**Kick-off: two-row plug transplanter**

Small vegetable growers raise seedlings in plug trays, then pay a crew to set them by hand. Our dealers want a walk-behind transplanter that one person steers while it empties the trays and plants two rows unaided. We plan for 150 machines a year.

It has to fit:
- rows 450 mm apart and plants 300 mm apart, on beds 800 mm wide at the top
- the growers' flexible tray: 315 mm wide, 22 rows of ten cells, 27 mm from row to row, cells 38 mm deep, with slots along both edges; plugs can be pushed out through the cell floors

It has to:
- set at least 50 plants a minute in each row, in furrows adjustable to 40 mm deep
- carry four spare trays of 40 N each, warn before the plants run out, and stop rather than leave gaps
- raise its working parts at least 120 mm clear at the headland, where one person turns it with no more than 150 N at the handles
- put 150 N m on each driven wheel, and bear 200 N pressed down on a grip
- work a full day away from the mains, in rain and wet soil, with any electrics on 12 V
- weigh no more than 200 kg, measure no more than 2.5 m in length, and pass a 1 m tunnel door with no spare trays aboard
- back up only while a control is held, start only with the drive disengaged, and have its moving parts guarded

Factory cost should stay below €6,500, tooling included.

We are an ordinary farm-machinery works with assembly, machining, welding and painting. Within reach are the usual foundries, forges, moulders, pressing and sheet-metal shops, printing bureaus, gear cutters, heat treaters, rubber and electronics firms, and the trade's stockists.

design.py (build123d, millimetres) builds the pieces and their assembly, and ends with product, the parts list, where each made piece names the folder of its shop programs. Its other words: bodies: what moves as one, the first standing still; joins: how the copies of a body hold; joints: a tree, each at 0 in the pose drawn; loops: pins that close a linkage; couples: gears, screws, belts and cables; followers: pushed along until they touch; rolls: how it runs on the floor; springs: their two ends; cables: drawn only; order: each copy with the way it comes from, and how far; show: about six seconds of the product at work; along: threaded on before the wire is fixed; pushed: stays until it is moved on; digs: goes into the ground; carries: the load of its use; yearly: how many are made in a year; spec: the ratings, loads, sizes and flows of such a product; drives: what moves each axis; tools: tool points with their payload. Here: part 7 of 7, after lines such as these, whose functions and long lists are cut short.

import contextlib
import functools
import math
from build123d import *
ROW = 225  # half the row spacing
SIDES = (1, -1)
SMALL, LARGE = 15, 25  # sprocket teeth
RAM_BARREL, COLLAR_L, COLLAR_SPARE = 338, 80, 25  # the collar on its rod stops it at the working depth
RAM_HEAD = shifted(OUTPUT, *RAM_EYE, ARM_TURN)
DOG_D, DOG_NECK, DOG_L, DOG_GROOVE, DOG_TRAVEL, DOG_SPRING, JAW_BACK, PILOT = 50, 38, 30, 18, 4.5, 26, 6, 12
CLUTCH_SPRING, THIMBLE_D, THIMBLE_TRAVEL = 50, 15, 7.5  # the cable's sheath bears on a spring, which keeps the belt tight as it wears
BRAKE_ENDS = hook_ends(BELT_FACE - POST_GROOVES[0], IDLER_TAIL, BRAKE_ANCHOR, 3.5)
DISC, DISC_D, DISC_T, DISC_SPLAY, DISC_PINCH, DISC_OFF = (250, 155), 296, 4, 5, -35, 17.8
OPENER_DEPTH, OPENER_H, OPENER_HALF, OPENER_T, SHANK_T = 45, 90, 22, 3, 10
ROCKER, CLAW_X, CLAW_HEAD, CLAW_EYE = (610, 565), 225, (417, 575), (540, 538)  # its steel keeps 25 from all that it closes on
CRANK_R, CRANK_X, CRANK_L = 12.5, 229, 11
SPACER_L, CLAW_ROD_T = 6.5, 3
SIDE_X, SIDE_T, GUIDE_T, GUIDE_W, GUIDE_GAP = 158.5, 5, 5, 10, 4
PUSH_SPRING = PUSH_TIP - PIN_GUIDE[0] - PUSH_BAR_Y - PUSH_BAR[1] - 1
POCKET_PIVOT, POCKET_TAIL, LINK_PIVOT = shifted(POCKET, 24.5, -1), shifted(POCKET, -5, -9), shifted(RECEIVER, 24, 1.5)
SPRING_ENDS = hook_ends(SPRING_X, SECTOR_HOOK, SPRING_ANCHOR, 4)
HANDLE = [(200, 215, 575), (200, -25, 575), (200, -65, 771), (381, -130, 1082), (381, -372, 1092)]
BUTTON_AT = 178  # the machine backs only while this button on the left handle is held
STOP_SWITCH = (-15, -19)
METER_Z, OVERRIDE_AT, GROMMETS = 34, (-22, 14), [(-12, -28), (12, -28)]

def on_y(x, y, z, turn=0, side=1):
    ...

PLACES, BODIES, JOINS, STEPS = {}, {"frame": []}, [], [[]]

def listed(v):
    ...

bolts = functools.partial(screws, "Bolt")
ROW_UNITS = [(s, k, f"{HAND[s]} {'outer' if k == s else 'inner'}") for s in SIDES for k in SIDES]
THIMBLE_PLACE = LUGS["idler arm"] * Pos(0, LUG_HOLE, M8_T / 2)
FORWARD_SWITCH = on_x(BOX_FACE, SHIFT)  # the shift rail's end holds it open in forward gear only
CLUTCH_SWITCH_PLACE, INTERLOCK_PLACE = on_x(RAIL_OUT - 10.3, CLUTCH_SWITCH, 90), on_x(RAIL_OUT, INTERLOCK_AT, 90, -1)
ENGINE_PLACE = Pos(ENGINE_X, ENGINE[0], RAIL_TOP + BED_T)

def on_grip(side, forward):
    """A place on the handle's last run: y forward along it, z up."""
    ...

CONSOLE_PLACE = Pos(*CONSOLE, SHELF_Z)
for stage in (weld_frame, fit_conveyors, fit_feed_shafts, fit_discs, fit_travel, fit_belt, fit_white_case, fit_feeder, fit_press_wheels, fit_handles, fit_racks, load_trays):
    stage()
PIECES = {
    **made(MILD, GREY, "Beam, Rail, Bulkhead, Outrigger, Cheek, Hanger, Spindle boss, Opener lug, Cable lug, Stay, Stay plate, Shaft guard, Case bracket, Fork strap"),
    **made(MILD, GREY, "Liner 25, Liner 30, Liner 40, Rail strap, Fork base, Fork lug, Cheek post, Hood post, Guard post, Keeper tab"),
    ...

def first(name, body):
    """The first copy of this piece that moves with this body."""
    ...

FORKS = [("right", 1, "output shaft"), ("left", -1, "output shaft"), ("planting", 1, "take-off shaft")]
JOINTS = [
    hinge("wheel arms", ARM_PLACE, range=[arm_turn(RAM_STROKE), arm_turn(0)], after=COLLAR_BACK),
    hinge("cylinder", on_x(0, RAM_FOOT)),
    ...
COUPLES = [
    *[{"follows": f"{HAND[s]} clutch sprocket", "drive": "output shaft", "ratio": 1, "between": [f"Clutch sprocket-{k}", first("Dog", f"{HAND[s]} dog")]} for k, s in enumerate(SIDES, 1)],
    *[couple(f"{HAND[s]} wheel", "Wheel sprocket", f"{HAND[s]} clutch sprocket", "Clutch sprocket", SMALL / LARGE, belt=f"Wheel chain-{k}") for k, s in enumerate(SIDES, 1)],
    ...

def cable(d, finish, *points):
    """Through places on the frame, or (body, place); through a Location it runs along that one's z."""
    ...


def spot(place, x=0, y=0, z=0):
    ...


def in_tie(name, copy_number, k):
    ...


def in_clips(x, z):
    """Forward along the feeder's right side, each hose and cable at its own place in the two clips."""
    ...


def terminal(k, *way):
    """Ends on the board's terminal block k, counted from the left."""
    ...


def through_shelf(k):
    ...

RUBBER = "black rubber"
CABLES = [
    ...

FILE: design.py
    cable(3, RUBBER, spot(CLUTCH_SWITCH_PLACE, -10, -8, 5), (80, 990, 498), (80, 1100, 503), (76, 1150, 500), spot(INTERLOCK_PLACE, 12, 10, 10)),
    cable(3, RUBBER, spot(INTERLOCK_PLACE, 0, 60, 10), (72, 1260, 482), (50, 1440, 520), spot(ENGINE_PLACE, -64, -75, 124), spot(ENGINE_PLACE, -64, -40, 124)),
    cable(3, RUBBER, on_grip(-1, BUTTON_AT) * on_y(28.5, 8, 0), (-346, -158, 1074), (-326, -140, 1030), (-296, -130, 998), *[in_tie("Bar tie", k, 0) for k in range(3)], (232, -120, 968), (222, -104, 905), (220, -68, 866), in_tie("Bundle tie", 0, 5), (180, -72, 806), (172, 10, 706), (169, 100, 606), (169, 200, 578), *in_clips(-9.5, -11), (146, 660, 504), (92, 718, 496), (78, 770, 494), spot(FORWARD_SWITCH, -7, 0, 15)),
    cable(3, RUBBER, spot(FORWARD_SWITCH, 7, 0, 15), (72, 850, 520), (78, 890, 508), (78, 930, 500), spot(CLUTCH_SWITCH_PLACE, -10, 8, 5)),
    cable(3, RUBBER, *terminal(2, spot(CONSOLE_PLACE, STOP_SWITCH[0], -31, STOP_SWITCH[1]), spot(CONSOLE_PLACE, 0, -22, -20), *through_shelf(3))),
    cable(3, RUBBER, *terminal(3, spot(CONSOLE_PLACE, *OVERRIDE_AT, 49), spot(CONSOLE_PLACE, -10, 2, 42), spot(CONSOLE_PLACE, 38, -10, 34), spot(CONSOLE_PLACE, 39, -26, 12), spot(CONSOLE_PLACE, 27, -33, 10))),
    cable(3, RUBBER, *terminal(2, spot(CONSOLE_PLACE, 20, -20, 30), spot(CONSOLE_PLACE, 32, -8, 28), spot(CONSOLE_PLACE, 42, -20, 17), spot(CONSOLE_PLACE, 25, -35, 7), spot(CONSOLE_PLACE, 10, -30, 10))),
    cable(3, "#b8b8b0 rubber", (0, 98, 416), (1, 70, 414), (-4, 30, 360), (-10, -120, 312), (0, -176, 302.5), (1, -188, 301), (3, -194, 291), (5, -193, 272), (8, -186, 215), (34, -170, 165), (36, -150, 230), (22, -171, 296)),  # lashing cord
]

product = {
    "name": "Walk-behind two-row vegetable plug transplanter",
    "yearly": 150,
    "pieces": PIECES,
    "bodies": BODIES,
    "joins": JOINS,
    "joints": JOINTS,
    "loops": [
        {"between": ["cylinder rod", "wheel arms"], "at": [0, *RAM_HEAD], "axis": [1, 0, 0]},
        {"between": ["claw rod", "claws"], "at": [CRANK_X + CRANK_L, *CLAW_EYE], "axis": [1, 0, 0]},
        {"between": ["receiver link", "pockets"], "at": [SIDE_X - SPACER_L, *POCKET_TAIL], "axis": [1, 0, 0]},
    ],
    "couples": COUPLES,
    "followers": [
        {"joint": "pusher", "between": ["Cam follower-3", "Pusher cam-1"], "toward": -1},
        {"joint": "sector", "between": ["Cam follower-1", "Lifting cam-1"], "toward": 1},
        {"joint": "index shaft", "between": ["Geneva wheel-1", first("Dowel 6x16", "Geneva shaft")], "pushed": True},
    ],
    "springs": [
        *[{"copy": f"Pusher spring-{k}", "from": ["pusher", listed(place.position)], "to": ["frame", listed(spot(place, z=PUSH_SPRING))]} for k, place in enumerate(PLACES["Pusher spring"], 1)],
        *[{"copy": f"Dog spring-{k}", "from": [f"{FORKS[k - 2][0]} dog", listed(place.position)], "to": [FORKS[k - 2][2], listed(spot(place, z=DOG_SPRING))]} for k, place in enumerate(PLACES["Dog spring"], 1)],
        {"copy": "Clutch spring-1", "from": ["frame", listed(THIMBLE_PLACE.position)], "to": ["thimble", listed(spot(THIMBLE_PLACE, z=CLUTCH_SPRING))]},
        *[{"copy": f"{name} spring-1", "from": [body, listed(ends[0])], "to": ["frame", listed(ends[1])]} for name, body, ends in (("Sector", "sector", SPRING_ENDS), ("Brake", "idler arm", BRAKE_ENDS))],
    ],
    "cables": CABLES,
    "drives": [
        {"joint": "output shaft", "by": ["Engine-1", "Engine shaft-1"], "rated": 200, "peak": 400, "speed": 120, "brake": True},  # through the belt, which slips beyond this
        {"joint": "cylinder rod", "by": ["Cylinder barrel-1", "Cylinder rod-1"], "rated": 4500, "peak": 5600, "speed": 60, "brake": True},  # it pushes so hard to lift, pulls with 3400, and is held by the closed valve
    ],
    "rolls": {"along": [0, 1, 0], "wheels": [["right wheel", "Tyre-1"], ["left wheel", "Tyre-2"], *[[f"{name} press wheel", f"Hoop-{k}"] for k, (_, _, name) in enumerate(ROW_UNITS, 1)]], "driven_by": "right wheel"},
    "digs": [f"Opener {part}-{k + 1}" for part in ("shank", "wing") for k in range(len(PLACES[f"Opener {part}"]))],
    "tools": [{"on": f"Opener shank-{k}", "at": [s * ROW, DISC[0], 0], "payload_kg": 0.1} for k, s in enumerate(SIDES, 1)],  # the discs set the plant here, in the opener's furrow
    "carries": [{"on": [f"Rack loop-{k}"], "newtons": 40} for k in range(1, 5)],
    "order": STEPS[0],
    "show": [
        {"move": {"depth collar": COLLAR_SPARE, "cylinder rod": -COLLAR_SPARE}, "seconds": 0.6},
        {"move": {"depth collar": 0, "cylinder rod": 0, "right opener": OPENER_DEPTH, "left opener": OPENER_DEPTH}, "seconds": 0.6},
        {"move": {"output shaft": -360 * LARGE / SMALL}, "seconds": 5, "steady": True},
    ],
    "spec": {
        "grams": 200000,
        "volts": 12,
        "loads": [{"joint": "right wheel", "newton_metres": 150}, {"on": "Grip-1", "newtons": 200, "way": [0, 0, -1], "at": list(HANDLE[-1])}],
    },
}
